**Hand-over after visit: school robotics club, one competition robot**

The club enters a yearly robot contest. It has outgrown its kit robot and needs one wheeled competition robot that collects game pieces, delivers them into raised bins and ends the match hanging from a bar by a hook. They want one this year.

What it must do:
- Start inside a 457 mm cube, by the rules, with everything on it.
- Weigh no more than 13 kg, as one pupil carries it.
- Drive at 0.7 m/s or more on flat foam mats.
- Take 51 mm cubes and 71 mm balls off the floor, and carry five pieces, 0.3 kg in all.
- Drop them to either side into bins with a rim 350 mm above the floor, with the load held at least 0.7 m behind the robot's centre. Reaching out may take 3 s.
- Catch a fixed round bar, 30 mm thick, 600 mm above the floor and 0.9 m behind the robot's centre. Then hang from it with all wheels off the floor, also after the power is cut. Whatever carries it must hold three times the robot's weight.
- Run 15 minutes on a charge. The battery must come out without tools between matches.

The club owns the electrics that the rules prescribe, and we must fit them in:
- 12 V, 3 Ah pack, 114 x 48 x 45 mm, with a 20 A fuse
- power module, 112 x 73 x 25 mm
- six control modules, 73 x 73 x 22 mm; four of them drive two motors each at 5 A, one drives 6 V servos
- phone, 132 x 66 x 10 mm, which must stay in view

It is used indoors and dry, but other robots will bump it. Pupils repair it with hand tools, so worn parts must come out that way.

We have a general prototype shop: welding, sheet metal, lathes, mills, printers, a router and a paint booth. Suppliers cover castings, mouldings, profiles, springs, gears, coatings and standard parts.

**Design reasoning**

## What the match asks

- I budget 11.5 kg, or 113 N. Three times that is 338 N, so the hanging parts are sized for 350 N.
- The load must go 0.7 m back and over a 350 mm rim, from a robot that starts in a 457 mm cube. This decides the layout.
- Four two-channel controllers allow eight motors. I use four for driving, two for the lift, one for the intake and one for the winch.

## Four choices

| Question | Chosen | Alternative, and why it loses |
|---|---|---|
| Reaching the bin | Two-stage slides at 25°, 730 mm of travel | One stage gives 365 mm: the tray gets 0.50 m back. An arm hinged at the tail and folded forward is at most about 430 long: 0.63 m |
| Wheels | Six: omni wheels at the ends, rubber tyres in the middle | Six rubber tyres scrub in turns: 75 N x 0.9 x 0.165 m = 11 N m, of about 19 available |
| Moving pieces uphill | Three pairs of foam rollers | One pair throws a piece at 1.6 m/s at most (330 rpm). Even without friction it climbs 225 mm of a 273 mm run |
| Hanging | The hook leaves its arm and hangs on a winch line | Hanging on the arm puts 350 N x 0.265 m = 93 N m on a servo drive that stalls at 3.8 |

Rail length and slope belong together. A 493 mm rail at 25° takes 447 mm of length, plus 6 for its thickness: 453 in all. At 20° it would leave the cube.

## Chassis and drive

Each side has a 6 mm inner wall and an outer plate, 49 mm apart. The axles run between them in flanged 6 x 12 x 4 bearings. The panels add up to about 0.4 m². In 6 mm birch plywood they weigh 1.7 kg; in 3 mm aluminium 3.3 kg, which would bring the robot to 13.1 kg.

Two gearmotors a side mesh 1:1 with the centre axle, and two chains take the drive to the ends. The axle pitch is 26 chain pitches, 165.1 mm, so no tensioner is needed.

## Getting pieces in

The foam rollers are 92 mm across with 48 mm between them. A cube is pinched by 1.5 mm a side and a ball by 11.5, so the foam must be soft. The ramp lies 99 mm below the deck's top. A ball on it passes 2.4 mm under the crossed belt.

Pieces land on a cross belt in the tray, which runs either way to unload left or right. The tray is 74 mm deep inside, 3 more than a ball. Its front wall stands 78 mm above the belt, so that cubes can lie two deep. The belt steps sideways as they come in.

## Lift

Acetal T-sliders guide three rails a side, with 3 mm between rails. At full travel two sliders meet end to end, which still guides each stage over 118 mm. One cord a side runs over both stages, and a return cord brings them home. Springs take up slack. The encoders keep the sides in step.

## Hook, line and winch

The hook is 12 mm plywood with a 41 mm mouth. Two magnet pairs keep it in its holder. Once it is round the bar the lift goes home and the hook pulls out. The robot backs under the bar while a 2 N spring reel takes in the slack through a cross hole in the standing drum. Then the drum turns, and both runs wind on. A sprung pawl holds the ratchet without power.

- Hook shank, 12 x 20, with the bar up against the outer limb, the worst place in the mouth: 350 N x 45.5 mm / 800 mm³ = 20 MPa bending, plus 1.2 of tension, where birch plywood bears about 35.
- Upper fairlead bar, 8 mm, 54 mm span: 420 N x 54 / 4 / 50 mm³ = 113 MPa, under half the yield of 6061-T6.
- Line: bears 1500 N, and about half of that at its knots: 750 N against 350.

## Force at each axis

| Axis | Needs | Has |
|---|---|---|
| Drive | 102 N, where the tyres slip | 4 x 0.98 N m / 38 mm = 103 N lasting |
| Intake | about 0.7 N m for a ball (estimate) | 0.59 N m lasting, 1.37 peak |
| Lift, each cord | about 35 N with friction (estimate) | 0.98 / 0.0265 = 37 N lasting, 78 at stall |
| Conveyor | friction of 3 N of pieces | 0.2 N m / 12 mm = 17 N |
| Arm | (2.5 N + 2 N) x 0.265 m = 1.2 N m | 1.5 N m lasting |
| Hook | 2 N x 0.052 m + 0.5 N x 0.04 m = 0.12 N m | 0.35 N m lasting |
| Winch | 113 N, or 144 with a friction of 0.2 over 70° of the fairlead bar | 1.8 N m / 10.75 mm = 167 N; 147 on a second layer of line |

The spools sit on the lift motors' own shafts and bearings. The drum has a bearing at each end, since it carries the hanging load.

## Pieces, for a single robot

With one robot, nothing repays a mould or a die.

| Pieces | Material | Process, and what it asks |
|---|---|---|
| Walls, outer plates | 6 mm birch plywood | Milled; bearing seats reamed to 11.9 |
| Floor, ramp, deck, carriage plates, hook | Birch plywood | Routed; reliefs where tenons meet their panel |
| Cleats, top fittings, sheave blocks, brackets, bridge, numerals | PLA | Printed, each with a flat face to stand on |
| Spools, winch frame, hook holder and case, phone cradle | PETG | Printed; the winch frame's seats reamed in line |
| Rails | 6063-T6 slotted extrusion | Sawn, drilled and tapped in a jig |
| Ties, hubs, pulley | 6061-T6 | Sawn or turned from bar |
| Drum, ratchet, pawl, arm gear | 7075-T6 | Turned or milled; the gear hobbed |
| Sliders, conveyor and cord rollers | Acetal | Milled or turned; runs dry |
| Tray | Polycarbonate sheet | Milled or routed |
| Rollers | Polyurethane foam | Cored and milled from a slab |

Motors, servos, steel gears, wheels, chains, belts, bearings, springs and the line reel are bought.

## Wires

The control modules stand in two stacks at the walls. The lane between them takes plugs, fingers and the battery. The power module hangs under the ramp, and the phone rides outside the left wall. A coiled lead follows the carriage. It is 195 mm closed and opens by 730, to 4.7 times its length, and is clamped at both ends so that no plug takes its pull.

## Building and repairing it

1. Bolt the control modules to the floor and the motors to the walls; glue floor and ramp between the walls.
2. Fit gears, axles, chains and wheels; close each side with its outer plate.
3. Build the slides on the bench and screw them on.
4. Build the deck with rollers and winch, and slide it in from above.
5. Fit spools, tray, arm and hook, then cords and leads.

The battery slides out at the tail once its strap and plug are undone. For new sliders, the cords and the carriage come off first. Then the lower stop pin comes out through a hole in the wall, and the stages slide off.

The intake belts are bought as closed loops, because belts welded in place would ask for a welding tool at every change. A new one goes on with step 5 undone, the deck out and its rollers unbolted. Round the 18 mm necks under their pulleys, two neighbouring rollers take up 2 x 104 + 22π = 277 mm of a 285 mm loop, so they are bolted back without any pull. Then the loop is rolled over the pulleys' rims into its grooves. That stretches the top belt most, from 225 to 2 x 73 + 33π = 250 mm, or 11%.

## Check against the brief

| Target | Verdict |
|---|---|
| 457 mm cube | Met: 453 x 429 x 431; only 4 mm spare in length |
| 13 kg | Met on the 11.5 kg estimate; weigh it |
| 0.7 m/s | Not shown yet: 0.8 unloaded, and about 0.75 with rolling drag is a guess. At 0.7 the motors have 12% of their stall pull left, 26 N; the drag on the mats must be measured, and if it is higher, the drive needs a faster gear pair |
| Cubes and balls off the floor | To be tested; a ball asks more than the motor's lasting torque for a moment |
| Five pieces, 0.3 kg | To be tested; it depends on the belt's steps |
| 350 mm rim, 0.7 m back | Met: tray's lowest point about 390, belt 0.83 m back |
| Out in 3 s | Met on the 35 N estimate: 730 mm at 0.30 m/s is 2.4 s |
| Bar 600 high, 0.9 m back | Within reach: up to about 690 and 1.05 m; catching it to be tested |
| Wheels off the floor | Met by geometry: the hook's eye hangs about 505 up, and in side view no part of the chassis is more than 345 from the fairlead; the haul is to be tested |
| Three times its weight, power off | To be proof-loaded: hook, fairlead bar and line meet it by calculation; winch, bridge, deck and cleats have still to show it |
| 15 minutes | To be tested: 3 Ah allows 12 A on average |
| Club's electrics, phone in view | Met: all of it fits inside the cube, and the phone's screen faces left, below the slides |
| Battery out without tools | Met |
| Repair with hand tools | Met for the sliders; to be tested for the intake belts: the closed loops need no welding, but cost taking the deck out, and stretching them on by hand, by up to 11%, has to be tried; foam is changed with its hub, and walls, floor and ramp are glued, so a broken one can't be changed until screwed joints replace the glue, which the model doesn't have yet |
| Bumps from other robots | Open: a robot like this one at 0.8 m/s brings 11.5 x 0.8² / 2 = 3.7 J; what outer plates, front rollers and slides take of it has to be worked out, then tried. With the lift out it can tip, see below |

Weak spots that stay open:
- With the lift out and the tray full, the centre of mass is only about 44 mm inside the rear axle (estimate). The robot drives with the lift home and otherwise creeps, at 1 m/s² at most. That doesn't help against a bump: only 113 N x 0.044 m = 5 N m holds it down, so a rearward push of about 11 N at the belt, 0.44 m up, tips it. It needs a fold-out skid at the tail or weight moved forward; the model has neither.
- The lift cords have 2 N in hand over lasting torque, so slider friction must be measured first. If a cord then asks more than 37 N, the spools need a smaller core.

One hazard I don't accept: the pawl is lifted by finger after the match, and if the robot still hangs, it drops beside that hand. A safe way to let the line off is therefore still missed. Before release the pawl must be changed so that it can't let go under load and needs no finger at the ratchet. Still to be worked out are teeth hooked so far that no hand can lift the pawl while the line pulls, a spring that still seats it, and a release worked from outside the winch. This must then be tried with the robot hanging.

The model doesn't have the changed pawl yet: it still has the one lifted by finger.

design.py (build123d, millimetres) builds the pieces and their assembly, and ends with product, the parts list, where each made piece names the folder of its shop programs. Its other words: bodies: what moves as one, the first standing still; joins: how the copies of a body hold; joints: a tree, each at 0 in the pose drawn; stops: copies that meet at the end of a range; couples: gears, screws, belts and cables; followers: pushed along until they touch; rolls: how it runs on the floor; springs: their two ends; cables: drawn only; order: each copy with the way it comes from, and how far; show: about six seconds of the product at work; along: threaded on before the wire is fixed; yearly: how many are made in a year; spec: the ratings, loads, sizes and flows of such a product; drives: what moves each axis; tools: tool points with their payload. Part 1 of 3:

FILE: design.py
"""QuadX competition robot: six-wheel drive, foam intake, two-stage lift with a conveyor tray, hook arm and winch."""
import math
from collections import defaultdict
from contextlib import contextmanager

from build123d import *

# x points to the roller end, y to the left. Along the deck, d runs uphill and h stands square on it;
# along the lift, s runs uphill and t stands square on it; along the arm, u runs outward and v stands square on it.

# Stock and holes
ply, tray_sheet = 6, 3
m3_clear, m4_clear, m4_close, m6_clear, pilot = 3.4, 4.5, 4.1, 6.6, 2.3
m3_sink, m4_sink, head_clear = 6.92, 9.2, 6.2
cutter_relief, tenon_play, lead_in, end_chamfer = 1.6, 0.2, 0.3, 0.4
washer_t, m4_washer_t = 1.6, 0.8
magnet_d, magnet_l, magnet_hole = 6, 3, 6.1

# Gearmotor, 37 mm: six M3 on a 31 circle, D-shaft 7 off centre
gearbox_d, gearbox_l, can_d, can_l, cap_l = 36.8, 22, 34.5, 50, 22
motor_offset, motor_circle, boss_d, boss_l, motor_shaft_l = 7, 31, 12, 6.5, 22
boss_hole = 12.5
motor_washers = 1  # leaves 3 of an M3 x 10 in the gearbox, the most that it takes
motor_rated, motor_stall, motor_speed = 0.98, 2.06, 1200  # at 50:1; N m, N m, degrees a second with no load
shaft_d, shaft_flat, shaft_play = 6, 2.4, 0.02
motor_screws = [(motor_circle / 2 * math.cos(math.radians(a)) - motor_offset, motor_circle / 2 * math.sin(math.radians(a))) for a in (90, 210, 330)]

# Servo, standard size: holes 48 x 10, 25-tooth spline
servo_l, servo_w, servo_offset, servo_flange = 40, 20, 10, 2.5
servo_depth, low_servo_depth, servo_top, spline_top, spline_d = 29.5, 19.5, 6.5, 12, 5.9
servo_holes = [(x - servo_offset, y) for x in (-24, 24) for y in (-5, 5)]
spline_socket, horn_d, horn_t, horn_web, horn_pitch = 3.8, 24, 4.5, 0.7, 18
horn_top = spline_top + horn_web
grommet_l, grommet_w, grommet_h = 2.5, 4.4, 4  # where the lead leaves, low on the end face

# Flanged bearing MF126, and flanged wrapped bush 8 x 10 x 7.5
bearing_d, bearing_w, bearing_flange, bearing_seat, nose_d = 12, 4, 0.8, 11.9, 8
journal_d, bush_d, bush_l, bush_flange, bush_flange_d = 8, 10, 7.5, 1, 15

# Chassis
half_length, sill = 201, 10
wall_in, plate_in = 145, 200
wall_out, plate_out = wall_in + ply, plate_in + ply
pod_w = plate_in - wall_out
pod_spacers = [(-68, 67), (-34, 67), (46, 67), (83, 67), (-77, 30), (85, 30)]
locating_spacers = pod_spacers[3:5]
wall_spare_holes = [(194, 124), (182, 71)]
spare_holes = [(-104, 68), (10, 69), (-105, 23), (-41, 23), (117, 22)]
spacer_d, spacer_thread, spacer_drill = 8, 12, 15
floor_z, floor_rear, floor_front = 17, -198, 110
tenon_l, floor_tenons, ramp_tenons = 30, (-120, -40, 45), (50, 115, 175)

# Drive
wheel_d, omni_w, centre_wheel_w, omni_rollers = 76, 30, 16, 10
axle_z = wheel_d / 2
chain_pitch, chain_w, sprocket_teeth, sprocket_w = 6.35, 7.9, 16, 9  # ANSI 25 chain
axle_pitch = 26 * chain_pitch
sprocket_r = chain_pitch / 2 / math.sin(math.pi / sprocket_teeth)
module, gear_teeth, pinion_teeth, backlash, mesh_play = 1, 40, 20, 0.1, 0.15
gear_w, gear_nose, hub_d, hub_l, collar_d, collar_l = 5, 2, 14, 7, 12, 5
drive_motor_x = module * gear_teeth + mesh_play
reduction_centres = module * (gear_teeth + pinion_teeth) / 2 + mesh_play
axle_l, shim_l, axle_spacer_l = 60, 1, 3

# Deck and intake
deck_slope, deck_edge_z, deck_l = 35, 97.5, 255
roller_y, roller_first, roller_pitch = 70, 12, 104
roller_d = [roller_first + k * roller_pitch for k in range(3)]  # the middle and top pairs lie under the deck
foam_dia, foam_t, disc_dia, disc_t = 92, 40, 64, 4
spindle_thread, spindle_seat_d, spindle_seat_t, spanner_hole, spanner_pitch = 20, 24, 5, 3, 17
disc_h, roller_hub_l, neck_d, sleeve_d = -43, 77.5, 18, 16
hub_top = -ply - spindle_seat_t - bush_flange - 0.4
neck_l = hub_top - disc_h
pulley_d, pulley_l, belt_r, belt_d, grooves = 32, 18, 15, 4, (-3.5, -9, -14.5)
intake_motor = (-50, 150)
ramp_h, ramp_from, ramp_to = -99, 6, 285  # the lip lies back so far that the foam has hold of a cube before its corner meets it
deck_spare_hole = (138, 9)
lead_hole, lead_hole_y, lead_hole_d = 18, 126, 64
cleat_w, cleat_h, cleat_screws, foot_screws = 8, -18, (119, 150, 181, 212, 242), (128, 160, 193, 228)
block_w, block_h, block_screws, block_d = 12, 11, (27, 45), 36
numeral_w, numeral_h, numeral_t, stroke, numeral_pitch, numeral_top_d = 41, 108, 5, 14, 48, 251
numeral_y, foot_t = 132, 5
rod_d, rod_at, rod_collar_d, rod_collar_l = 4, (37, 15), 8, 5
cord_roller_d, cord_roller_root, cord_roller_l, cord_roller_bore, cord_groove = 13, 8, 7, 4.1, 4
switch_d, switch_h, switch_screw_y, switch_bracket_screws, ledge_hole = 65.5, 40, 17, [(-26, 50), (26, 50)], (32, 39)
bridge_in, bridge_out, bridge_h, bridge_wall, bridge_holes_d, fairleads = 27, 36, 58, 6, 205, [(227, 28), (227, 41)]
bridge_bolts = [(side * 20.5, d) for d in (196, 232) for side in (-1, 1)]

# Winch
winch_h, drum_at, winch_base = 26, 137, 4
winch_motor_at = drum_at - reduction_centres
cheek_near, cheek_far, cheek_t = -25, 20, 6
drum_y, drum_l = cheek_near + 1, cheek_far - cheek_near - 2
drum_d, drum_flange_d, drum_nose, drum_boss, drum_flange, drum_tail = 20, 36, 12.5, 8, 2.5, 1
drum_nose_d, drum_screws, drum_thread, stub_shaft_l = nose_d - 0.04, (24, 36), 7, 35
line_d, line_y, line_hole_d, line_mouth_d = 1.5, 6, 3, 5.5
ratchet_t, ratchet_tip, ratchet_root, ratchet_teeth, ratchet_hook, ratchet_land = 5, 16, 12.5, 12, 2, 1
ratchet_y = drum_y + drum_nose - ratchet_t
pawl_at, pawl_t, pawl_hub, pawl_tooth, pawl_play, pawl_lift = (166, 25), 4, 5.5, 60, 1, 10
pawl_y, pawl_pin_d, pawl_pin_l, pawl_pin_hole = ratchet_y + ratchet_t / 2, 4, 16, 3.97
pawl_tail, pawl_spring_at, pawl_spring_d, pawl_spring_wire, pawl_spring_h, pawl_spring_l = 19, 13, 7, 0.6, 6, 15
reel_at, reel_d, reel_w, reel_post_t = (99, 28), 38, 18, 8
hanging_load = 350  # N, three times the robot's weight
winch_bolts = [(-18, 87), (19, 87), (2, 177), (19, 177)]

# Lift
lift_slope, lift_foot = 25, (200, 86)
rail, rail_l, rail_gap = 15, 493, 3
slot_w, slot_lip, slot_room, slot_depth, rail_bore = 3.2, 1.3, 5.8, 4, 2.5
rail_y = [wall_out + rail / 2 + k * (rail + rail_gap) for k in range(3)]
carriage_y = rail_y[2] + rail / 2
slider_l, slider_w, slider_t, slider_home, slider_screws = 59, 14, 2.8, 10, (36, 52)
tee_l, tee_w, tee_neck, tee_under, tee_top, tee_lead = 26, 5.4, 2.9, 4.45, 6.25, 2
stage_travel = rail_l - slider_home - 2 * slider_l
stop_pin_s = slider_home - 1.5
foot_slider_s = [slider_home + x for x in slider_screws]
top_slider_s = [rail_l - x for x in slider_screws]
mount_screws, fitting_screws, plate_screws, bracket_screws = (30, 90, 160, 225), (430, 451), (280, 350, 437, 474), (54, 120, 180)
sheave_d, sheave_w, sheave_r, top_sheave = 12, 4, 5, (486, 24)
foot_sheave_s, head_sheave_s, block_pitch, block_t, fitting_floor = 26, 478, 12, 4.5, 5
post_s, post_l, return_anchor, bracket_t = 486, 13, (186, 15), 9
spool_at, spool_d, spool_core, spool_w, spool_flange, spool_y = (168, 164), 60, 52, 27, 3, 154
spool_hub_d, spool_hub_l, hub_circle, spool_web, cord_d = 22, 10, 16, 10, 1
groove_y = [spool_y + spool_w / 2 + k * (spool_w - spool_flange) / 4 for k in (-1, 1)]  # lift cord, return cord
# The springs as fitted; they are 78 and 42 free, and hold both cords at about 20 N. Each cord's tail is tied on to its spring's anchor, and
# comes taut after 10 more. Of the return spring's 26 of stretch, that 10 and the 7 that the slanting run loses leave 9 at the end of the stroke.
lift_spring_l, return_spring_l = 100, 68

# Carriage and tray
cross_s, cross_t = (396, 460), -25
tray_rear, tray_w = cross_s[0] - rail / 2, 74
tray_front = tray_rear - tray_sheet - tray_w
tray_screws, tray_ties = (-135, -60, 60, 135), (-60, 60)
cheek_y, cheek_tab, cheek_tab_t, cheek_holes = 125.5, 12, -10, [(344, -12), (317, -12)]
lead_slot = (477, -17)
conveyor_y, conveyor_t, conveyor_d, conveyor_w, conveyor_belt_t = 145, -130, 24, 66, 1.5
tray_lip_t = -39  # just under the ramp's crest and 78 above the belt, so that cubes lie two deep
idler_l, drive_roller_l, roller_bore, stub_l = tray_w - 1, tray_sheet + tray_w - horn_top - 0.5, 8.2, 24
drive_pins, pin_hole_d, pin_hole_l = range(0, 360, 90), 3.2, 7
sensor_y, sensor_d, sensor_pitch, sensor_gap, magnet_t = 115, 266, 20, 3, -53
board_w, board_l, board_t, board_edge = 28, 26, 1.6, 7

# Arm and hook
arm_pivot, arm_slope, pinion_drop = (435, 25), 8, 42
arm_wall_y, arm_wall_t, arm_bracket_screws = -2, 8, (-36, -12)
arm_gear_w, arm_gear_l, arm_gear_screws = 8, 17.5, (-8, 8)
arm_gear_y = arm_wall_y - washer_t - 0.3 - bush_flange - arm_gear_l
tube, tube_wall, tube_v, tube_from, tube_to, tube_bolts = 10, 1.5, -13, -24, 262, (234, 254)
hook_pivot, hook_t, hook_eye = (265, 8), 12, (-52, 1)
hook_tail, shank_under, shank_top, hook_throat = -62, -9, 11, (41, 26)
hook_magnets, tail_rebate, tail_rebate_to, holder_t, shelf_w = [(-20, 1), (-34, 1)], 2.5, -43, 4, 3
hook_servo_y = -hook_t / 2 - holder_t - horn_top
case_y, case_t, case_sink = -18, 26, 1.6
arm_pinion = (arm_pivot[0] + reduction_centres * math.cos(math.radians(pinion_drop)), arm_pivot[1] - reduction_centres * math.sin(math.radians(pinion_drop)))

# Electrics
core_w, core_h, core_holes, core_at, socket_pitch = 73, 22, 64, (-96.5, 105), 18
hub_l_x, hub_h, hub_holes, hub_at_d, hub_power_row, hub_usb_row, usb_pitch = 112, 25, 103, 208, -2, 22, 14
power_plug, usb_plug, signal_plug = (16, 8, 20), (12, 8, 22), (11, 5, 14)  # wide, high, standing out of its socket
battery_size, strap_w, strap_t, battery_strap_x = (114, 48, 45), 20, 1.2, -40
fuse_size, fuse_z, battery_plug_size, battery_plug_at = (14, 28, 10), 54, (16, 25, 8), (-182, 42)
arm_ties, rail_tie_y = (60, 185), -145
coil_wire, coil_r, coil_pitch, coil_turns, (coil_y, coil_s, coil_t) = 5, 9, 5, 39, (-184, 50, -22)
clip_t, clip_grip, clip_groove_y, clip_squeeze, clip_screws = 6.5, 4, 6.5, 0.4, (76, 236)
phone_size, phone_at, cradle_floor, cradle_rim, cradle_screws, phone_strap_x = (132, 66, 10), (219, -46), 5, 3, (-51, -11), 24

X, Y, Z = Vector(1, 0, 0), Vector(0, 1, 0), Vector(0, 0, 1)
BASE, TOP = (Align.CENTER, Align.CENTER, Align.MIN), (Align.CENTER, Align.CENTER, Align.MAX)
CUT = Mode.SUBTRACT


def heading(degrees):
    """The direction that rises by this angle from +x, seen from the right side."""
    return Vector(math.cos(math.radians(degrees)), 0, math.sin(math.radians(degrees)))


D, H = heading(180 - deck_slope), heading(90 - deck_slope)
S, T = heading(180 - lift_slope), heading(90 - lift_slope)
U, V = heading(arm_slope), heading(90 + arm_slope)


def deck(y, d, h):
    return Vector(half_length, y, deck_edge_z) + D * d + H * h


def lift(y, s, t):
    return Vector(lift_foot[0], y, lift_foot[1]) + S * s + T * t


def arm(y, u, v):
    return lift(y, *arm_pivot) + U * u + V * v


def xz(point):
    return point.X, point.Z


def polar(r, degrees):
    return r * math.cos(math.radians(degrees)), r * math.sin(math.radians(degrees))


def seat(origin, z, x=None):
    """The place with this origin, z axis and x axis."""
    return Location(Plane(origin=origin, x_dir=x, z_dir=z))


# Sketches that several pieces share


def outline(corners, plane=Plane.XY):
    """A polygon; a third number rounds that corner."""
    with BuildSketch(plane) as sketch:
        Polygon(*[c[:2] for c in corners], align=None)
        for x, y, r in (c for c in corners if len(c) == 3):
            fillet(sketch.vertices().sort_by_distance((x, y, 0))[0], r)
    return sketch.sketch


def profile(corners):
    """Half of a section through the z axis, as (radius, z)."""
    return outline(corners, Plane.XZ)


def bore(d, start, end):
    """The half section of a bore along z, with a lead-in at both mouths."""
    r = d / 2
    return profile([(0, start), (r + lead_in, start), (r, start + lead_in), (r, end - lead_in), (r + lead_in, end), (0, end)])


def mortise(length, width):
    """A slot with cutter reliefs in its corners."""
    with BuildSketch() as sketch:
        Rectangle(length, width)
        with GridLocations(length - 2 * cutter_relief, width, 2, 2):
            Circle(cutter_relief)
    return sketch.sketch


def tenon_reliefs(length):
    with BuildSketch() as sketch:
        with GridLocations(length + 2 * cutter_relief, 0, 2, 1):
            Circle(cutter_relief)
    return sketch.sketch


def d_section(play=0.0):
    """The 6 mm D-shaft, with its flat toward +x."""
    with BuildSketch() as sketch:
        Circle((shaft_d - play) / 2)
        with Locations((shaft_flat + shaft_d / 2 - play / 2, 0)):
            Rectangle(shaft_d, shaft_d, mode=CUT)
    return sketch.sketch


def motor_holes():
    with BuildSketch() as sketch:
        Circle(boss_hole / 2)
        with Locations(motor_screws):
            Circle(m3_clear / 2)
    return sketch.sketch


def spacer_holes():
    """Two of the six fit their screws closely, and bring the outer plate's bearings in line with the wall's."""
    with BuildSketch() as sketch:
        for at in pod_spacers:
            with Locations(at):
                Circle((m4_close if at in locating_spacers else m4_clear) / 2)
    return sketch.sketch


def seat_mouths(part):
    """The edges of the bearing seats."""
    return part.edges().filter_by(GeomType.CIRCLE).filter_by(lambda edge: abs(2 * edge.radius - bearing_seat) < 0.01)


def hub_pattern(d):
    """A bore, and four holes for M3 round it."""
    with BuildSketch() as sketch:
        Circle(d / 2)
        with PolarLocations(hub_circle / 2, 4, 45):
            Circle(m3_clear / 2)
    return sketch.sketch


def gear_section(teeth):
    """Involute teeth, 20 degrees, one centred on +x."""
    pitch_r = module * teeth / 2
    base_r, tip_r, root_r = pitch_r * math.cos(math.radians(20)), pitch_r + module, pitch_r - 1.25 * module

    def involute(r):
        pressure = math.acos(min(base_r / r, 1))
        return math.degrees(math.tan(pressure) - pressure)

    def half(r):
        return math.degrees((math.pi * module / 2 - backlash) / 2 / pitch_r) + involute(pitch_r) - involute(r)

    with BuildSketch() as sketch:
        with BuildLine():
            for k in range(teeth):
                a, pitch = k * 360 / teeth, 360 / teeth
                for way in (-1, 1):
                    ThreePointArc(*[polar(r, a + way * half(r)) for r in (root_r, pitch_r, tip_r)])
                Line(polar(tip_r, a - half(tip_r)), polar(tip_r, a + half(tip_r)))
                Line(polar(root_r, a + half(root_r)), polar(root_r, a + pitch - half(root_r)))
        make_face()
    return sketch.sketch


def rail_corners():
    """The 15 mm extrusion with four slots for M3."""
    face, lip, core, fillet_c = rail / 2, rail / 2 - slot_lip, rail / 2 - slot_depth, 0.6
    flank = [(face, slot_w / 2), (lip, slot_w / 2), (lip, slot_room / 2), (core + fillet_c, slot_room / 2), (core, slot_room / 2 - fillet_c)]
    side = [(face, 0.5 - face), *[(x, -y) for x, y in flank], *flank[::-1], (face, face - 0.5)]
    return [(x * c - y * s, x * s + y * c) for c, s in ((1, 0), (0, 1), (-1, 0), (0, -1)) for x, y in side]


# Chassis


def make_wall():
    deck_line = lambda d: xz(deck(0, d, 5))
    with BuildPart() as wall:
        with BuildSketch():
            add(outline([(-half_length, sill, 12), (half_length, sill, 12), (half_length, deck_edge_z, 60), (194, 192, 27), (148, 192, 20), (*deck_line(100), 10),
                         (*deck_line(276), 14), (deck_line(276)[0], 77, 15), (-half_length, 77, 35)]))
            with Locations([(k * axle_pitch, axle_z) for k in (-1, 0, 1)]):
                Circle(bearing_seat / 2, mode=CUT)
            add(spacer_holes(), mode=CUT)
            with Locations(xz(lift(0, stop_pin_s, 0))):
                Circle(m4_clear / 2, mode=CUT)  # the stop pin comes out through this, and then the stages with their sliders
            with Locations(wall_spare_holes + [xz(lift(0, phone_at[0] + s, phone_at[1])) for s in cradle_screws]):
                Circle(m3_clear / 2, mode=CUT)
            with Locations((-drive_motor_x, axle_z), (drive_motor_x, axle_z)):
                add(motor_holes(), rotation=-90, mode=CUT)
            with Locations(spool_at):
                add(motor_holes(), rotation=180, mode=CUT)
            with Locations([xz(lift(0, s, 0)) for s in mount_screws] + [xz(deck(0, d, cleat_h)) for d in cleat_screws] + [xz(deck(0, d, block_h / 2)) for d in block_screws]):
                Circle(m3_clear / 2, mode=CUT)
            with Locations(xz(deck(0, *rod_at))):
                Circle((rod_d + 0.1) / 2, mode=CUT)
            with Locations([(x, floor_z + ply / 2) for x in floor_tenons]):
                add(mortise(tenon_l + tenon_play, ply + tenon_play), mode=CUT)
            with Locations([xz(deck(0, d, ramp_h - ply / 2)) for d in ramp_tenons]):
                add(mortise(tenon_l + tenon_play, ply + tenon_play), rotation=-deck_slope, mode=CUT)
        extrude(amount=ply)
        chamfer(seat_mouths(wall), lead_in)
    return wall.part


def make_outer_plate():
    with BuildPart() as plate:
        with BuildSketch():
            add(outline([(-half_length, sill, 12), (half_length, sill, 10), (half_length, 75, 36), (150, 75, 40), (124, 68, 50), (68, 80, 100), (-half_length, 80, 38)]))
            with Locations([(k * axle_pitch, axle_z) for k in (-1, 0, 1)]):
                Circle(bearing_seat / 2, mode=CUT)
            add(spacer_holes(), mode=CUT)
            with Locations(spare_holes):
                Circle(m4_clear / 2, mode=CUT)
        extrude(amount=ply)
        chamfer(seat_mouths(plate), lead_in)
    return plate.part


def tenoned_panel(start, end, tenons):
    """A panel between the walls, from start to end along y, with tenons on both edges whose corners are rounded to lead in."""
    with BuildSketch() as sketch:
        with Locations((0, (start + end) / 2)):
            Rectangle(2 * wall_in, end - start)
        with Locations([(0, at) for at in tenons]):
            RectangleRounded(2 * wall_out, tenon_l, 2)
        with Locations([(side * wall_in, at) for at in tenons for side in (-1, 1)]):
            add(tenon_reliefs(tenon_l), rotation=90, mode=CUT)
    return sketch.sketch


core_bolts = [(core_at[0] + k * core_holes / 2, side * core_at[1] + k * side * core_holes / 2) for side in (-1, 1) for k in (-1, 1)]
hub_bolts = [(k * hub_holes / 2, hub_at_d + k * core_holes / 2) for k in (-1, 1)]
sensor_bolts = [(side * sensor_y + k * sensor_pitch / 2, sensor_d) for side in (-1, 1) for k in (-1, 1)]


def make_floor():
    with BuildPart() as floor:
        with BuildSketch():
            add(tenoned_panel(floor_rear, floor_front, floor_tenons), rotation=-90)
            with Locations(core_bolts):
                Circle(m4_clear / 2, mode=CUT)
            with Locations((battery_strap_x, 0)), GridLocations(0, battery_size[1] + 4, 1, 2):
                SlotOverall(strap_w + 6, 4, mode=CUT)
        extrude(amount=ply)
    return floor.part


def make_ramp():
    with BuildPart() as ramp:
        with BuildSketch():
            add(tenoned_panel(ramp_from, ramp_to, ramp_tenons))
            with Locations((-lead_hole_y, lead_hole_d), (lead_hole_y, lead_hole_d)):
                Circle(lead_hole / 2, mode=CUT)
            with Locations(sensor_bolts):
                Circle(m3_clear / 2, mode=CUT)
        extrude(amount=ply)
        with Locations([(*at, ply) for at in hub_bolts]):
            CounterSinkHole(m4_clear / 2, m4_sink / 2, counter_sink_angle=90)
    return ramp.part


def make_deck():
    with BuildPart() as panel:
        with BuildSketch():
            Rectangle(2 * wall_in, deck_l, align=(Align.CENTER, Align.MIN))
            for side in (-1, 1):
                with Locations([(side * roller_y, d) for d in roller_d]):
                    Circle(m6_clear / 2, mode=CUT)
                with Locations([(side * (wall_in - cleat_w / 2), d) for d in foot_screws] + [(side * (wall_in - block_w / 2), block_d)]):
                    Circle(m3_clear / 2, mode=CUT)
                with Locations((side * deck_spare_hole[0], deck_spare_hole[1])):
                    Circle(pilot / 2, mode=CUT)
                with Locations((side * lead_hole_y, lead_hole_d)):
                    Circle(lead_hole / 2, mode=CUT)
            with Locations(switch_bracket_screws):
                Circle(m3_clear / 2, mode=CUT)
            with Locations(winch_bolts + bridge_bolts):
                Circle(m4_clear / 2, mode=CUT)
            with Locations(intake_motor):
                add(motor_holes(), mode=CUT)
        extrude(amount=ply)
    return panel.part


def spacer(length, ends=2):
    """A round spacer, tapped M4."""
    r, c = spacer_d / 2, end_chamfer
    tapped = [(2, 0), (2, spacer_thread), (1.65, spacer_thread), (1.65, spacer_drill), (0, spacer_drill + 1)]
    far = [(x, length - z) for x, z in tapped] if ends == 2 else [(0, length)]
    with BuildPart() as bar:
        revolve(profile([*tapped[::-1], (r - c, 0), (r, c), (r, length - c), (r - c, length), *far]), Axis.Z)
    return bar.part


def make_pod_spacer():
    return spacer(pod_w)


def make_cleat():
    with BuildPart() as cleat:
        with BuildSketch():
            add(outline([(108, -24, 3), (250, -24, 3), (250, -ply), (108, -ply)]))
            with Locations([(d, cleat_h) for d in cleat_screws]):
                Circle(pilot / 2, mode=CUT)
        extrude(amount=cleat_w / 2, both=True)
        with Locations([seat((d, -ply, 0), Y) for d in foot_screws]):
            Hole(pilot / 2, 11)
    return cleat.part


def make_corner_block():
    with BuildPart() as block:
        with BuildSketch():
            add(outline([(block_d - 14, 0), (block_d + 14, 0), (block_d + 14, block_h, 2), (block_d - 14, block_h, 2)]))
            with Locations([(d, block_h / 2) for d in block_screws]):
                Circle(pilot / 2, mode=CUT)
        extrude(amount=block_w / 2, both=True)
        with Locations(seat((block_d, 0, 0), -Y)):
            Hole(pilot / 2, 9)
    return block.part


def numeral(figure):
    """One square-cut numeral, from its lower left corner."""
    w, h, s, r = numeral_w, numeral_h, stroke, 6
    with BuildSketch() as sketch:
        if figure == "2":
            add(outline([(0, 0), (w, 0), (w, s + 1), (s + 2, s + 1), (w, h - 34), (w, h, r), (0, h, r), (0, h - 33), (s, h - 33), (s, h - s), (w - s, h - s), (w - s, h - 32), (0, s + 1)]))
        else:
            turned = (lambda x, y: (w - x, h - y)) if figure == "9" else (lambda x, y: (x, y))
            corners = [(0, 0, r), (w, 0, r), (w, 61, 3), (s, 61), (s, h - s), (w - s, h - s), (w - s, h - 33), (w, h - 33), (w, h, r), (0, h, r)]
            add(outline([(*turned(*c[:2]), *c[2:]) for c in corners]))
            with Locations(turned(w / 2, 31)):
                Rectangle(w - 2 * s, 32, mode=CUT)
    return sketch.sketch


def numeral_row(side):
    """The team's number in steps along the deck, as read from outside; it stands on a foot that is screwed down."""
    seen = lambda point: (-side * point.X, point.Z)
    strip = lambda high: outline([seen(deck(0, d, h)) for d, h in ((100, 0), (numeral_top_d + 2, 0), (numeral_top_d + 2, high), (100, high))])
    with BuildPart() as row:
        with BuildSketch():
            add(strip(10))
            for k, figure in enumerate("6299"[::-side]):
                x, z = seen(deck(0, numeral_top_d - k * numeral_pitch, 1))
                with Locations((x - numeral_w * (side > 0), z)):
                    add(numeral(figure))
            offset(amount=1)
            offset(amount=-1)  # rounds the inside corners
        extrude(amount=numeral_t)
        extrude(strip(foot_t), amount=wall_in - numeral_y)
        with Locations([seat((*seen(deck(0, d, foot_t)), wall_in - cleat_w / 2 - numeral_y), (*seen(H), 0)) for d in foot_screws]):
            Hole(m3_clear / 2, foot_t)
    return row.part


def make_right_numerals():
    return numeral_row(-1)


def make_left_numerals():
    return numeral_row(1)


def make_switch_bracket():
    with BuildPart() as bracket:
        extrude(outline([(22, 0), (78, 0), (78, switch_h), (53, switch_h), (53, switch_h - 3), (35, switch_h - 3, 3), (22, 8, 3)], Plane.YZ), amount=36, both=True)
        extrude(outline([(29, 0), (45, 0), (45, 21, 4), (29, 21, 4)], Plane.YZ), amount=50, both=True)
        with Locations((0, switch_d + 6, 12)):
            Box(26, 26, switch_h, align=BASE, mode=CUT)  # terminal well, open to the rear
        with Locations((26, switch_d + 10, 12)):
            Box(26, 14, 12, align=BASE, mode=CUT)  # the leads leave by this channel
        with Locations([(side * ledge_hole[0], ledge_hole[1], switch_h - 3) for side in (-1, 1)]):
            Hole(m3_clear / 2, 6)
        with Locations(seat((50, *rod_at), X)):
            Hole((rod_d + 0.3) / 2, 100)
        with Locations([(side * switch_screw_y, switch_d, switch_h) for side in (-1, 1)]):
            Hole(pilot / 2, 10)
        with Locations([seat((*at, 0), -Z) for at in switch_bracket_screws]):
            Hole(pilot / 2, 10)
    return bracket.part


def make_cross_rod():
    with BuildPart() as rod:
        Cylinder(rod_d / 2, 2 * plate_out)
    return rod.part


def make_cord_roller():
    with BuildPart() as roller:
        Cylinder(cord_roller_d / 2, cord_roller_l)
        with BuildSketch(Plane.XZ):
            with Locations((cord_roller_root / 2 + cord_groove, 0)):
                SlotCenterToCenter(cord_groove, cord_groove)
        revolve(axis=Axis.Z, mode=CUT)
        revolve(bore(cord_roller_bore, -cord_roller_l / 2, cord_roller_l / 2), Axis.Z, mode=CUT)
    return roller.part


# Intake


def belt_grooves():
    with BuildSketch(Plane.XZ) as sketch:
        with Locations([(belt_r + belt_d / 2, z) for z in grooves]):
            SlotCenterToCenter(belt_d, belt_d)
    return sketch.sketch


def make_roller_hub():
    with BuildPart() as hub:
        revolve(profile([(bush_d / 2, 0), (pulley_d / 2, 0), (pulley_d / 2, -pulley_l), (neck_d / 2, -pulley_l), (neck_d / 2, -neck_l), (sleeve_d / 2, -neck_l),
                         (sleeve_d / 2, 0.5 - roller_hub_l), (sleeve_d / 2 - 0.5, -roller_hub_l), (bush_d / 2, -roller_hub_l)]), Axis.Z)
        revolve(belt_grooves(), Axis.Z, mode=CUT)
        revolve(bore(bush_d, -roller_hub_l, 0), Axis.Z, mode=CUT)
    return hub.part


def make_spindle_seat():
    """The spindle is tightened into it, steel on steel, and it spreads a knock on the roller over the deck."""
    r = spindle_seat_d / 2
    with BuildPart() as disc:
        revolve(profile([(3, 0), (r - end_chamfer, 0), (r, end_chamfer), (r, spindle_seat_t), (3, spindle_seat_t)]), Axis.Z)
        with GridLocations(spanner_pitch, 0, 2, 1):
            Hole(spanner_hole / 2)
    return disc.part


def make_motor_pulley():
    with BuildPart() as pulley:
        Cylinder(pulley_d / 2, pulley_l, align=TOP)
        revolve(belt_grooves(), Axis.Z, mode=CUT)
        revolve(bore(shaft_d, -pulley_l, 0), Axis.Z, mode=CUT)
        with Locations(seat((0, 0, grooves[0]), X)):
            Cylinder(1.5, pulley_d, align=BASE, mode=CUT)
    return pulley.part


def make_roller_disc():
    with BuildPart() as disc:
        Cylinder(disc_dia / 2, disc_t, align=BASE)
        chamfer(disc.edges().filter_by(GeomType.CIRCLE), 0.4)
        Hole((sleeve_d + 0.3) / 2)
    return disc.part


def make_foam_roller():
    """Soft polyurethane foam, 0.05 MPa, with a skin that grips at 0.9: a ball sinks 12 into each roller, and is drawn in with about 0.7 N m."""
    with BuildPart() as foam:
        Cylinder(foam_dia / 2, foam_t, align=BASE)
        Hole((sleeve_d + 0.1) / 2)
    return foam.part


# Winch


def make_winch_frame():
    def upright(y, thick, corners):
        return extrude(outline(corners, Plane.YZ.offset(y)), amount=thick, dir=X)

    def post(d, h, r):
        return [(d - r, 0), (d + r, 0), (d + r, h + r, r - 1), (d - r, h + r, r - 1)]

    left, right, front, rear = cheek_near - cheek_t, cheek_far + cheek_t, 80.5, pawl_at[0] + pawl_tail
    block_top, ear_y = 17.5, pawl_y - pawl_pin_l / 2
    with BuildPart() as frame:
        extrude(outline([(left, front), (right, front, 3), (right, rear, 4), (left, rear)]), amount=winch_base)
        upright(left, cheek_t, [(front, 0), (rear, 0), (rear, block_top), (drum_at + 22, block_top, 4), (drum_at + 12, winch_h + 19.5, 14), (front, winch_h + 19.5, 18)])
        upright(cheek_far, cheek_t, post(drum_at, winch_h, 16))
        upright(line_y + reel_w / 2, reel_post_t, post(*reel_at, 7))
        upright(cheek_near, ear_y + pawl_pin_l - cheek_near, [(pawl_at[0] - 6.5, 0), (rear, 0), (rear, block_top), (pawl_at[0] - 6.5, block_top)])
        upright(ear_y, pawl_pin_l, post(*pawl_at, 6.5))
        with Locations((pawl_y, pawl_at[0], block_top)):
            Box(pawl_t + 0.4, 16, 20, align=BASE, mode=CUT)
        with Locations((pawl_y, pawl_at[0] + pawl_spring_at, block_top)):
            Hole(pawl_spring_d / 2 + 0.4, block_top - pawl_spring_h)
        with Locations(seat((ear_y + pawl_pin_l, *pawl_at), X)):
            Hole(pawl_pin_hole / 2, pawl_pin_l)
        saddle_y = drum_y + drum_nose + 0.5  # the drum rests in this saddle until its stubs are in, and it keeps the line between the flanges
        upright(saddle_y, cheek_far - saddle_y, [(drum_at - 13, 0), (drum_at + 13, 0), (drum_at + 13, 12), (drum_at - 13, 12)])
        with Locations(seat((saddle_y, drum_at, winch_h), X)):
            Cylinder(drum_flange_d / 2 + 0.4, cheek_far - saddle_y, align=BASE, mode=CUT)
        with Locations(seat((right, drum_at, winch_h), X)):
            Hole(bearing_seat / 2, right - left)
        chamfer(seat_mouths(frame).filter_by_position(Axis.X, cheek_near, cheek_far), lead_in)
        with BuildSketch(Plane((left, winch_motor_at, winch_h), x_dir=Y, z_dir=X)):
            add(motor_holes())
        extrude(amount=cheek_t, mode=CUT)
        with Locations(seat((line_y + reel_w / 2 + reel_post_t, *reel_at), X)):
            Hole(m4_clear / 2, reel_post_t)
        with Locations([(*at, winch_base) for at in winch_bolts]):
            Hole(m4_clear / 2, winch_base)
    return frame.part


def make_drum():
    """The line runs freely through the cross hole to its reel. Once the drum turns, both runs wind on, as in a ratchet strap, and two turns hold the load."""
    r, flange, nose = drum_d / 2, drum_flange_d / 2, drum_nose_d / 2
    core_from, core_to, end = drum_nose + drum_boss, drum_l - drum_tail - drum_flange, drum_l - drum_tail
    with BuildPart() as drum:
        revolve(profile([(0, 0), (nose - lead_in, 0), (nose, lead_in), (nose, drum_nose), (flange, drum_nose), (flange, core_from), (r, core_from),
                         (r, core_to), (flange, core_to), (flange, end), (nose, end), (nose, drum_l), (0, drum_l)]), Axis.Z)
        revolve(bore(shaft_d, 0, drum_l), Axis.Z, mode=CUT)
        with Locations([seat((0, 0, z), X) for z in drum_screws]):
            Cylinder(2, r + 1, align=BASE, mode=CUT)
        with Locations([seat((0, side * r, line_y - drum_y), Y * side) for side in (-1, 1)]):
            CounterSinkHole(line_hole_d / 2, line_mouth_d / 2, r, counter_sink_angle=90)
        with Locations([seat((*polar(hub_circle / 2, 45 + 90 * k), drum_nose), -Z) for k in range(4)]):
            Hole(1.5, drum_thread)
            Hole(1.25, drum_boss)
    return drum.part


def make_ratchet():
    """The teeth are hooked, so that the load draws the pawl in."""
    pitch = 360 / ratchet_teeth
    with BuildPart() as ratchet:
        extrude(outline([c for k in range(ratchet_teeth) for c in ((*polar(ratchet_root, k * pitch), 1.1), polar(ratchet_tip, k * pitch - ratchet_hook), polar(ratchet_tip, k * pitch + ratchet_land))]), amount=ratchet_t)
        extrude(hub_pattern(nose_d), amount=ratchet_t, mode=CUT)
    return ratchet.part


def make_pawl():
    """Its nose lies on the back of a tooth. The spring pushes the tail up, and a finger presses it down to let the line off."""
    on_wheel = lambda r, a: Vector(drum_at - pawl_at[0], winch_h - pawl_at[1]) + Vector(polar(r, pawl_tooth + a))
    root = on_wheel(ratchet_root, 0)
    face, back = ((on_wheel(ratchet_tip, a) - root).normalized() for a in (-ratchet_hook, ratchet_land - 360 / ratchet_teeth))
    nose, heel, crown = (root + back * along + face * up for along, up in ((pawl_play, 0), (12, 0), (pawl_play, 6.5)))
    under, peg = pawl_spring_h + pawl_spring_l - pawl_at[1], 1.8
    with BuildPart() as pawl:
        with BuildSketch():
            add(outline([(nose.X, nose.Y, 1.2), (heel.X, heel.Y, 3), (-pawl_hub, -pawl_hub, 4), (3, -pawl_hub, 3), (5, under, 2), (pawl_spring_at - peg, under, 1.1),
                         (pawl_spring_at - peg, under - 3, 1), (pawl_spring_at + peg, under - 3, 1), (pawl_spring_at + peg, under, 1.1), (pawl_tail, under, 0.5),
                         (pawl_tail, 3, 2), (5, 3, 6), (crown.X, crown.Y, 2)]))
            Circle((pawl_pin_d + 0.1) / 2, mode=CUT)
        extrude(amount=pawl_t / 2, both=True)
    return pawl.part


def make_bridge():
    leg_y = (bridge_in + bridge_out) / 2
    with BuildPart() as bridge:
        extrude(outline([(186, 0), (240, 0), (236, 44, 4), (222, bridge_h), (190, bridge_h)], Plane.YZ), amount=bridge_out, both=True)
        with Locations((0, 213, bridge_wall)):
            Box(2 * bridge_in, 60, bridge_h - 2 * bridge_wall, align=BASE, mode=CUT)
        with Locations((0, 230, bridge_h)):
            Box(2 * bridge_in, 10, bridge_wall, align=TOP, mode=CUT)  # the roof ends square
        with Locations([seat((bridge_out, *at), X) for at in fairleads]):
            Hole(m4_clear / 2, 2 * bridge_out)
        with Locations([(y, bridge_holes_d, bridge_h) for y in (-leg_y, 0, leg_y)]):
            Hole(pilot / 2, bridge_wall)
        with Locations([(*at, bridge_wall) for at in bridge_bolts]):
            Hole(m4_clear / 2, bridge_wall)  # its floor is bolted through the deck
    return bridge.part


def make_fairlead_bar():
    return spacer(2 * bridge_in)


# Lift: each rail's M3 holes, as (from above, from the side); the cross rails' as (along the lift, from above)

fixed_rail_holes = (clip_screws + fitting_screws, (stop_pin_s, *mount_screws, *top_slider_s))
middle_rail_holes = ((foot_sheave_s, foot_sheave_s + block_pitch, head_sheave_s - block_pitch, head_sheave_s), (stop_pin_s, *foot_slider_s, *top_slider_s))
last_rail_holes = ((foot_sheave_s, foot_sheave_s + block_pitch, post_s), (*foot_slider_s, *bracket_screws, *plate_screws))
cross_rail_holes = ([carriage_y + y for y in tray_screws], [carriage_y + y for y in arm_bracket_screws])
end_thread = 17


def extrusion(length, holes, start=0, tapped_ends=False):
    with BuildPart() as bar:
        extrude(outline(rail_corners(), Plane.XY.offset(start)), amount=length - start)
        Cylinder(rail_bore / 2, length, align=BASE, mode=CUT)
        for way, places_along in zip((X, Y), holes):
            with Locations([seat((0, 0, z), way) for z in places_along]):
                Cylinder(1.5, rail, mode=CUT)
        if tapped_ends:
            with Locations(seat((0, 0, 0), -Z), seat((0, 0, length), Z)):
                Hole(1.5, end_thread)
    return bar.part


def make_fixed_rail():
    return extrusion(rail_l, fixed_rail_holes)


def make_middle_rail():
    return extrusion(rail_l, middle_rail_holes)


def make_last_rail():
    return extrusion(rail_l, last_rail_holes, slider_home)


def make_cross_rail():
    return extrusion(2 * carriage_y, cross_rail_holes, tapped_ends=True)


def make_slider():
    half = [(tee_neck / 2, slider_t), (tee_neck / 2, tee_under), (tee_w / 2, tee_under), (tee_w / 2, tee_top)]
    with BuildPart() as slider:
        Box(slider_l, slider_w, slider_t, align=(Align.MIN, Align.CENTER, Align.MIN))
        extrude(outline(half + [(-y, z) for y, z in half[::-1]], Plane.YZ), amount=tee_l, dir=X)
        chamfer_line = [(tee_l - tee_lead, tee_w / 2), (tee_l, tee_w / 2 - tee_lead), (tee_l, tee_w / 2)]  # leads the T into its slot
        for side in (-1, 1):
            extrude(outline([(x, side * y) for x, y in chamfer_line], Plane.XY.offset(slider_t)), amount=tee_top, dir=Z, mode=CUT)
        with Locations([(x, 0, slider_t) for x in slider_screws]):
            CounterSinkHole(m3_clear / 2, m3_sink / 2, counter_sink_angle=90)
    return slider.part


def top_fitting(side):
    """Carries the first sheave on the fixed rail; its fin stands inboard."""
    top, gap = rail / 2, sheave_w / 2 + 1
    with BuildPart() as fitting:
        extrude(outline([(420, top), (rail_l, top), (rail_l, top + fitting_floor), (422, top + fitting_floor)], Plane.XY.offset(-side * 12)), amount=12 + top, dir=Z * side)
        extrude(outline([(420, top), (rail_l, top), (rail_l, 37, 8), (478, 39, 10), (440, 23, 20), (422, top + fitting_floor)], Plane.XY.offset(-side * 12)), amount=12 - gap, dir=Z * side)
        extrude(outline([(470, top), (rail_l, top), (rail_l, 34, 9), (476, 34, 9)], Plane.XY.offset(side * gap)), amount=top - gap, dir=Z * side)
        with Locations([seat((*top_sheave, k * gap), Z * -k) for k in (-1, 1)]):
            Cone(3.6, 2.6, 1, align=BASE)
        with Locations((*top_sheave, 0)):
            Hole(m3_clear / 2)
        with Locations([seat((s, top + fitting_floor, 0), Y) for s in fitting_screws]):
            Hole(m3_clear / 2, fitting_floor)
    return fitting.part


def make_right_top_fitting():
    return top_fitting(-1)


def make_left_top_fitting():
    return top_fitting(1)


def make_sheave_block():
    """A flat sheave turns on the boss; the lip behind it keeps the cord in the groove."""
    with BuildPart() as block:
        with BuildSketch():
            with Locations((5, 0)):
                RectangleRounded(34, slider_w, 2)
        extrude(amount=block_t)
        extrude(outline([(-12, -5), (-6.6, -5), (-6.6, 5), (-12, 5)]), amount=block_t + 5)
        Cylinder(2.6, block_t + 0.5, align=BASE)
        with Locations((0, 0), (block_pitch, 0)):
            Hole(m3_clear / 2)
    return block.part


def make_foot_bracket():
    s, t = return_anchor
    with BuildPart() as bracket:
        with BuildSketch():
            add(outline([(195, t, 2), (195, -23, 2), (189, -23, 2), (168, -8, 4), (122, -9, 3), (116, -26, 3), (91, -16, 2), (90, -10, 2), (55, -6, 3), (44, 3, 3), (33, -12, 2),
                         (27, 2, 4), (34, 25, 3), (120, 10, 20), (180, 7, 1), (181, t, 1)]))
            with Locations([(at, 0) for at in bracket_screws]):
                Circle(m3_clear / 2, mode=CUT)
        extrude(amount=bracket_t / 2, both=True)
        with Locations(seat((s, t, 0), Y)):
            Hole(pilot / 2, 14)
    return bracket.part


def make_carriage_plate():
    with BuildPart() as plate:
        with BuildSketch():
            add(outline([(262, 7, 3), (263, -11, 3), (344, -12, 20), (372, -16, 10), (388, -36, 6), (476, -37, 6), (486, -22, 6), (493, 5, 4)]))
            with Locations(lead_slot):
                SlotOverall(15, 7, rotation=90, mode=CUT)  # the servo leads pass here, inside the starting cube
            with Locations([(s, 0) for s in plate_screws] + [(s, cross_t) for s in cross_s]):
                Circle(m3_clear / 2, mode=CUT)
        extrude(amount=ply / 2, both=True)
    return plate.part


def make_lead_clip():
    """Its screw squeezes the coiled lead between the groove and what the clip stands on."""
    groove = coil_wire - clip_squeeze
    with BuildPart() as clip:
        extrude(outline([(-17, -7, 5), (8, -7, 3), (8, 11), (-17, 11)]), amount=clip_t)
        with BuildSketch(Plane.YZ):
            with Locations((clip_groove_y, 0)):
                SlotOverall(2 * groove, coil_wire, rotation=90)
        extrude(amount=20, both=True, mode=CUT)
        with Locations((0, 0, clip_t)):
            CounterBoreHole(m3_clear / 2, head_clear / 2, clip_t - clip_grip)
    return clip.part


def make_spool():
    r, core, f = spool_d / 2, spool_core / 2, spool_flange
    mid = (spool_w - f) / 2
    with BuildPart() as spool:
        revolve(profile([(0, 0), (r, 0), (r, f), (core, f), (core, mid), (r, mid), (r, mid + f), (core, mid + f), (core, spool_w - f), (r, spool_w - f), (r, spool_w), (0, spool_w)]), Axis.Z)
        Cylinder(spool_hub_d / 2 + 0.2, spool_hub_l, align=BASE, mode=CUT)
        Hole(3.3)
        with Locations((0, 0, spool_w)), PolarLocations(hub_circle / 2, 4, 45):
            CounterBoreHole(m3_clear / 2, 3.2, spool_w - spool_hub_l - spool_web)
        with Locations((core + 1.2, 0, mid + f)):
            Hole(1, f)  # both cords are tied through the middle flange, and keep two dead turns
    return spool.part


def make_spool_hub():
    with BuildPart() as hub:
        Cylinder(spool_hub_d / 2, spool_hub_l, align=BASE)
        chamfer(hub.edges().sort_by(Axis.Z)[-1], lead_in)
        revolve(bore(shaft_d, 0, spool_hub_l), Axis.Z, mode=CUT)
        with PolarLocations(hub_circle / 2, 4, 45):
            Hole(1.5)
        with Locations(seat((0, 0, spool_hub_l / 2), X)):
            Cylinder(2, spool_hub_d, align=BASE, mode=CUT)
    return hub.part


# Tray and conveyor


def conveyor_holes():
    """Ties, and the slot in which the idler's axle is set for tension."""
    with BuildSketch() as sketch:
        with Locations([(y, conveyor_t) for y in tray_ties]):
            Circle(m4_clear / 2)
        with Locations((-conveyor_y, conveyor_t)):
            SlotOverall(m4_clear + 4, m4_clear)
    return sketch.sketch


def make_tray_back():
    half = [(168, conveyor_t - 17, 6), (172, -64, 6), (141, -34, 4), (141, 2, 3), (116, 2, 3), (110, -28, 4), (74, -28, 6), (66, -19, 5), (54, -19, 5), (46, -28, 6)]
    with BuildPart() as back:
        with BuildSketch():
            add(outline(half + [(-y, t, r) for y, t, r in half[::-1]]))
            add(conveyor_holes(), mode=CUT)
            with Locations([(y, cross_t) for y in tray_screws] + [(conveyor_y + x, conveyor_t + y) for x, y in servo_holes]):
                Circle(m3_clear / 2, mode=CUT)
            with Locations((conveyor_y - servo_offset, conveyor_t)):
                add(mortise(servo_l + 0.6, servo_w + 0.6), mode=CUT)
            with Locations((-cheek_y, cheek_tab_t), (cheek_y, cheek_tab_t)):
                add(mortise(cheek_tab + tenon_play, tray_sheet + 0.4), rotation=90, mode=CUT)
        extrude(amount=tray_sheet)
    return back.part


def make_tray_front():
    half = [(conveyor_y + 13, conveyor_t - 13, 10), (conveyor_y + 13, conveyor_t + 16, 10), (135, tray_lip_t, 6)]
    with BuildPart() as front:
        with BuildSketch():
            add(outline(half + [(-y, t, r) for y, t, r in half[::-1]]))
            add(conveyor_holes(), mode=CUT)
            with Locations((conveyor_y, conveyor_t)):
                Circle(m4_clear / 2, mode=CUT)
            with Locations((-sensor_y, magnet_t), (sensor_y, magnet_t)):
                Circle(magnet_hole / 2, mode=CUT)
        extrude(amount=tray_sheet)
    return front.part


def make_tray_cheek():
    edge = tray_rear - tray_sheet
    with BuildPart() as cheek:
        with BuildSketch():
            add(outline([(306, -17, 2), (edge, -32), (edge, 2), (309, 18, 2)]))
            with Locations(cheek_holes):
                Circle(m4_clear / 2, mode=CUT)
            with Locations((edge, cheek_tab_t)):
                Rectangle(2 * tray_sheet, cheek_tab)
                add(tenon_reliefs(cheek_tab), rotation=90, mode=CUT)
        extrude(amount=tray_sheet / 2, both=True)
    return cheek.part


def make_tray_tie():
    return spacer(tray_w)


def make_roller_stub():
    return spacer(stub_l, ends=1)


def make_idler_roller():
    with BuildPart() as roller:
        Cylinder(conveyor_d / 2, idler_l, align=BASE)
        chamfer(roller.edges().filter_by(GeomType.CIRCLE), 0.5)
        Hole(roller_bore / 2)
    return roller.part


def make_drive_roller():
    with BuildPart() as roller:
        Cylinder(conveyor_d / 2, drive_roller_l, align=BASE)
        chamfer(roller.edges().filter_by(GeomType.CIRCLE), 0.5)
        Hole(roller_bore / 2)
        with Locations([seat(polar(horn_pitch / 2, a), -Z) for a in drive_pins]):
            Hole(pin_hole_d / 2, pin_hole_l)  # pins in the servo's horn centre and drive it
    return roller.part


# Arm and hook


def make_arm_bracket():
    sole, start, end = cross_t + rail / 2, cross_s[0] - rail / 2, cross_s[1] + rail / 2
    far = arm_wall_y + arm_wall_t
    with BuildPart() as bracket:
        extrude(outline([(-46, start, 4), (far, start), (far, end), (-46, end, 4)], Plane.XY.offset(sole)), amount=fitting_floor, dir=Z)
        with BuildSketch(Plane.YZ.offset(arm_wall_y)):
            add(outline([(start, sole), (end, sole), (478, -8, 4), (477, 19, 4), (454, 20, 4), (445, 37, 9), (424, 37, 9), (400, 22), (start, -5)]))
            with Locations(arm_pivot):
                Circle(3.1, mode=CUT)
            with Locations((arm_pinion[0] - servo_offset, arm_pinion[1])):
                Rectangle(servo_l + 0.6, servo_w + 0.6, mode=CUT)
                with Locations((-servo_l / 2, 0)):
                    Rectangle(2 * grommet_l + 0.8, grommet_w + 0.6, mode=CUT)  # the lead's grommet passes here
            with Locations([(arm_pinion[0] + x, arm_pinion[1] + y) for x, y in servo_holes]):
                Circle(pilot / 2, mode=CUT)
        extrude(amount=arm_wall_t)
        with BuildSketch(Plane.XZ.offset(-405)):  # rib, with an eye for the servo leads
            add(outline([(-46, sole), (arm_wall_y, sole), (arm_wall_y, 22), (-30, 3, 6), (-46, 3, 7)]))
            with Locations((-38, -5)):
                Circle(4, mode=CUT)
        extrude(amount=5)
        with Locations([(y, s, sole + fitting_floor) for y in arm_bracket_screws for s in cross_s]):
            Hole(m3_clear / 2, fitting_floor)
    return bracket.part


def make_arm_gear():
    with BuildPart() as gear:
        extrude(gear_section(gear_teeth), amount=arm_gear_w)
        Cylinder(sleeve_d / 2, arm_gear_l, align=BASE)
        revolve(bore(bush_d, 0, arm_gear_l), Axis.Z, mode=CUT)
        with Locations([(u, -tube_v) for u in arm_gear_screws]):
            Hole(1.5)
    return gear.part


def make_arm_tube():
    with BuildPart() as bar:
        with BuildSketch(Plane.YZ.offset(tube_from)):
            Rectangle(tube, tube)
            Rectangle(tube - 2 * tube_wall, tube - 2 * tube_wall, mode=CUT)
        extrude(amount=tube_to - tube_from)
        with Locations([(u, 0) for u in arm_gear_screws + tube_bolts]):
            Hole(m3_clear / 2)
        with Locations([(u, 0, tube / 2) for u in arm_gear_screws]):
            Hole(head_clear / 2, tube / 2)  # the heads pass this wall and clamp the far one
    return bar.part


case_bolts = [(hook_pivot[0] + x, hook_pivot[1] + y) for x, y in servo_holes if y > 0]


def make_hook_case():
    u, v = hook_pivot[0] - servo_offset, hook_pivot[1]
    ledge = case_y - hook_servo_y + servo_flange
    floor = ledge + low_servo_depth - servo_flange + 0.2
    with BuildPart() as case:
        extrude(outline([(u - 30, -28, 4), (u + 30, -28, 4), (u + 30, v + 12, 2), (u - 30, v + 12, 2)]), amount=case_t)
        with Locations((u, v + 4, 0)):
            Box(62, servo_w + 9, ledge, align=BASE, mode=CUT)
        with Locations((u, v, 0)):
            Box(servo_l + 0.6, servo_w + 0.6, floor, align=BASE, mode=CUT)
            Box(32, grommet_w + 0.4, floor, align=(Align.MAX, Align.CENTER, Align.MIN), mode=CUT)  # the servo's grommet and lead go down this slot
        with Locations((tube_to, tube_v, case_y - arm_gear_y + tube / 2)):
            Box(50, tube + 0.3, tube + 0.3, align=(Align.MAX, Align.CENTER, Align.CENTER), mode=CUT)
        with Locations([(*at, case_t) for at in case_bolts + [(u, tube_v) for u in tube_bolts]]):
            CounterBoreHole(m3_clear / 2, head_clear / 2, case_sink)
    return case.part


def make_hook_holder():
    """Carries the hook as far as the bar. The shank slides in between shelf and lip, two magnets keep it there, and about 10 N along it pull it out.
    The hook draws the winch line after it; the shelf is only a narrow ledge, so that the line lifts clear of the holder."""
    near, wall, play = hook_t / 2, 3, 0.2
    start, end, under, top, far = hook_tail - wall, horn_d / 2 + 2, shank_under - play, shank_top + play, -near - play
    shelf_from, lip_to = tail_rebate_to + 3, tail_rebate_to - 1
    with BuildPart() as holder:
        extrude(outline([(start, under - wall, 3), (end, under - wall, 2), (end, top + wall, 8), (start, top + wall, 3)], Plane.XY.offset(near)), amount=holder_t, dir=Z)
        shelf = [(shelf_from, under - wall), (end, under - wall, 2), (end, under - 0.8), (end - 2, under), (shelf_from, under)]
        lip = [(start, 2.5), (hook_tail, 2.5), (hook_tail, top), (lip_to, top), (lip_to + 2, top + wall), (start, top + wall, 3)]
        far_cheek = [(start, top - 5), (lip_to - 3, top - 5), (lip_to + 2, top + wall), (start, top + wall, 3)]
        extrude(outline(shelf, Plane.XY.offset(near)), amount=shelf_w, dir=-Z)
        extrude(outline(lip, Plane.XY.offset(far)), amount=near - far, dir=Z)
        extrude(outline(far_cheek, Plane.XY.offset(far)), amount=wall, dir=-Z)
        with Locations(seat((0, 0, near), -Z, X)):
            Hole(head_clear / 2, holder_t)
            with GridLocations(horn_pitch, 0, 2, 1):
                CounterSinkHole(m3_clear / 2, m3_sink / 2, holder_t, counter_sink_angle=90)
        with Locations([seat((*at, near), -Z) for at in hook_magnets]):
            Hole(magnet_hole / 2, magnet_l)
    return holder.part

def make_hook():
    with BuildPart() as hook:
        with BuildSketch():
            add(outline([(hook_tail, shank_under, 8), (64, shank_under, 14), (64, 88, 18), (-25, 88, 16), (-25, 52, 8), (-4, 52, 4), (-4, 69, 4), (hook_throat[0], 69, 10), (hook_throat[0], shank_top, 12), (hook_tail, shank_top, 8)]))
            with Locations(hook_eye):
                Circle(m4_clear / 2, mode=CUT)  # the winch line is tied here
        extrude(amount=hook_t / 2, both=True)
        with Locations((tail_rebate_to, 0, hook_t / 2)):
            Box(30, 30, tail_rebate, align=(Align.MAX, Align.CENTER, Align.MAX), mode=CUT)  # room for the line's loop inside the holder
        with Locations([(*at, hook_t / 2) for at in hook_magnets]):
            Hole(magnet_hole / 2, magnet_l)
    return hook.part


# Electrics


def make_phone_cradle():
    long, wide, _ = phone_size
    with BuildPart() as cradle:
        with BuildSketch():
            RectangleRounded(long + 2 * cradle_rim, wide + 2 * cradle_rim, 8 + cradle_rim)
        extrude(amount=cradle_floor + 6)
        with BuildSketch(Plane.XY.offset(cradle_floor)):
            RectangleRounded(long + 0.6, wide + 0.6, 8.3)
            with Locations((long / 2, 0)):
                Rectangle(10, 36)  # the USB plug
        extrude(amount=6, mode=CUT)
        with Locations((phone_strap_x, 0, 0)):
            Box(strap_w + 2, wide + 2 * cradle_rim, 1.5, align=BASE, mode=CUT)
            with GridLocations(0, wide + 4, 1, 2):
                Box(strap_w + 2, 4, 12, align=BASE, mode=CUT)
        with Locations([(x, 0, cradle_floor) for x in cradle_screws]):
            CounterBoreHole(m3_clear / 2, head_clear / 2, 2)
    return cradle.part


def make_home_sensor_board():
    with BuildPart() as board:
        with BuildSketch():
            with Locations((0, board_l / 2 - board_edge)):
                RectangleRounded(board_w, board_l, 2)
            with GridLocations(sensor_pitch, 0, 2, 1):
                Circle(1.6, mode=CUT)
        extrude(amount=board_t)
    return board.part


# Bought parts


def screw(kind, d, length):
    head_d, head_h = {"ISO7380": (1.9 * d, 0.55 * d), "ISO4762": (1.5 * d + 1, d), "ISO10642": (2.24 * d, 0), "ISO4026": (d, 0), "TAPPING": (5.5, 2.4)}[kind]
    r, R, c = d / 2, head_d / 2, 0.12 * d
    head = {"ISO7380": [(R, 0), (R, 0.15 * head_h), (0.8 * R, 0.65 * head_h), (0.4 * R, head_h)], "ISO4762": [(R, 0), (R, 0.9 * head_h), (0.9 * R, head_h)],
            "ISO10642": [(R, 0)], "ISO4026": [], "TAPPING": [(R, 0), (R, 1.4), (1.8, head_h)]}[kind]
    tip = [(0.3, -length), (r, 0.8 * d - length)] if kind == "TAPPING" else [(r - c, -length), (r, c - length)]
    with BuildPart() as part:
        revolve(profile([(0, -length), *tip, (r, r - R if kind == "ISO10642" else 0), *head, (0, head_h)]), Axis.Z)
        with BuildSketch(Plane.XY.offset(head_h)):
            RegularPolygon(0.25 * d if kind == "ISO4026" else 0.3 * d, 6, major_radius=False)
        extrude(amount=-0.35 * d, mode=CUT)
    return part.part


def motor_screw():
    """The captive washers stand on z = 0, and are drawn as one"""
    with BuildPart() as part:
        with Locations((0, 0, motor_washers)):
            add(screw("ISO7380", 3, 10))
        Cylinder(3.5, motor_washers, align=BASE)
    return part.part


def shaft_collar(bore, outside, length, screw_d):
    with BuildPart() as part:
        add(ring(bore, outside, length))
        with Locations(seat((0, 0, length / 2), X)):
            Cylinder(screw_d / 2, outside, align=BASE, mode=CUT)
    return part.part


def d_shaft(length):
    r = (shaft_d - shaft_play) / 2
    with BuildPart() as part:
        revolve(profile([(0, 0), (r - end_chamfer, 0), (r, end_chamfer), (r, length - end_chamfer), (r - end_chamfer, length), (0, length)]), Axis.Z)
        extrude(d_section(shaft_play), amount=length, mode=Mode.INTERSECT)
    return part.part


def hub_gear(teeth):
    with BuildPart() as gear:
        extrude(gear_section(teeth), amount=gear_w)
        Cylinder(hub_d / 2, gear_w + hub_l, align=BASE)
        revolve(bore(shaft_d, 0, gear_w + hub_l), Axis.Z, mode=CUT)
        with Locations(seat((0, 0, gear_w + hub_l / 2), X)):
            Cylinder(1.5, hub_d, align=BASE, mode=CUT)
    return gear.part


def d_bore_gear():
    with BuildPart() as gear:
        extrude(gear_section(gear_teeth), amount=gear_w)
        Cylinder(nose_d / 2, gear_nose, align=TOP)
        extrude(d_section(), amount=gear_w, both=True, mode=CUT)
    return gear.part


def hub_mount_gear():
    with BuildPart() as gear:
        extrude(gear_section(gear_teeth), amount=gear_w)
        extrude(hub_pattern(nose_d), amount=gear_w, mode=CUT)
    return gear.part


def line_reel():
    """The case, with its outlet toward +x and its tapped centre toward +z."""
    with BuildPart() as part:
        Cylinder(reel_d / 2, reel_w)
        fillet(part.edges().filter_by(GeomType.CIRCLE), 2)
        with Locations(seat((0, 0, 0), X)):
            Cylinder(3, reel_d / 2 + 1.5, align=BASE)
        with Locations((0, 0, reel_w / 2)):
            Hole(2, 10)
    return part.part


def shoulder_screw(shoulder):
    """Head and shoulder as ISO 7379, with a long thread; the shoulder bears on z = 0."""
    r = journal_d / 2 - 0.02
    with BuildPart() as part:
        revolve(profile([(0, -spindle_thread), (2.4, -spindle_thread), (3, 0.6 - spindle_thread), (3, 0), (r, 0), (r, shoulder), (6.5, shoulder), (6.5, shoulder + 5.5), (0, shoulder + 5.5)]), Axis.Z)
        with BuildSketch(Plane.XY.offset(shoulder + 5.5)):
            RegularPolygon(2, 6, major_radius=False)
        extrude(amount=-3, mode=CUT)
    return part.part


def nut(d, across, hexagon, height=None):
    with BuildPart() as part:
        with BuildSketch():
            RegularPolygon(across / 2, 6, major_radius=False)
        extrude(amount=hexagon)
        if height:
            with Locations((0, 0, hexagon)):
                Cone(0.47 * across, 0.4 * across, height - hexagon, align=BASE)
        Hole(d / 2)
    return part.part


def ring(bore, outside, length):
    with BuildPart() as part:
        Cylinder(outside / 2, length, align=BASE)
        if bore:
            Hole(bore / 2)
    return part.part


def dowel(d, length):
    with BuildPart() as part:
        Cylinder(d / 2, length, align=BASE)
        chamfer(part.edges().filter_by(GeomType.CIRCLE), end_chamfer)
    return part.part


def flanged(bore, outside, length, flange_d, flange_t):
    """A bush or bearing ring whose flange stands on z = 0."""
    with BuildPart() as part:
        Cylinder(flange_d / 2, flange_t, align=BASE)
        Cylinder(outside / 2, length - flange_t, align=TOP)
        Hole(bore / 2)
    return part.part


def bearing_inner():
    with BuildPart() as part:
        with Locations((0, 0, bearing_flange)):
            Cylinder(4.1, bearing_w, align=TOP)
        with Locations((0, 0, bearing_flange - bearing_w / 2)):
            Cylinder(5, 1.6)  # the ring of balls
        Hole(shaft_d / 2)
    return part.part


def bearing_outer():
    with BuildPart() as part:
        add(flanged(8.3, bearing_d, bearing_w, 13.6, bearing_flange))
        with Locations((0, 0, bearing_flange - bearing_w / 2)):
            Cylinder(5.03, 1.66, mode=CUT)
    return part.part
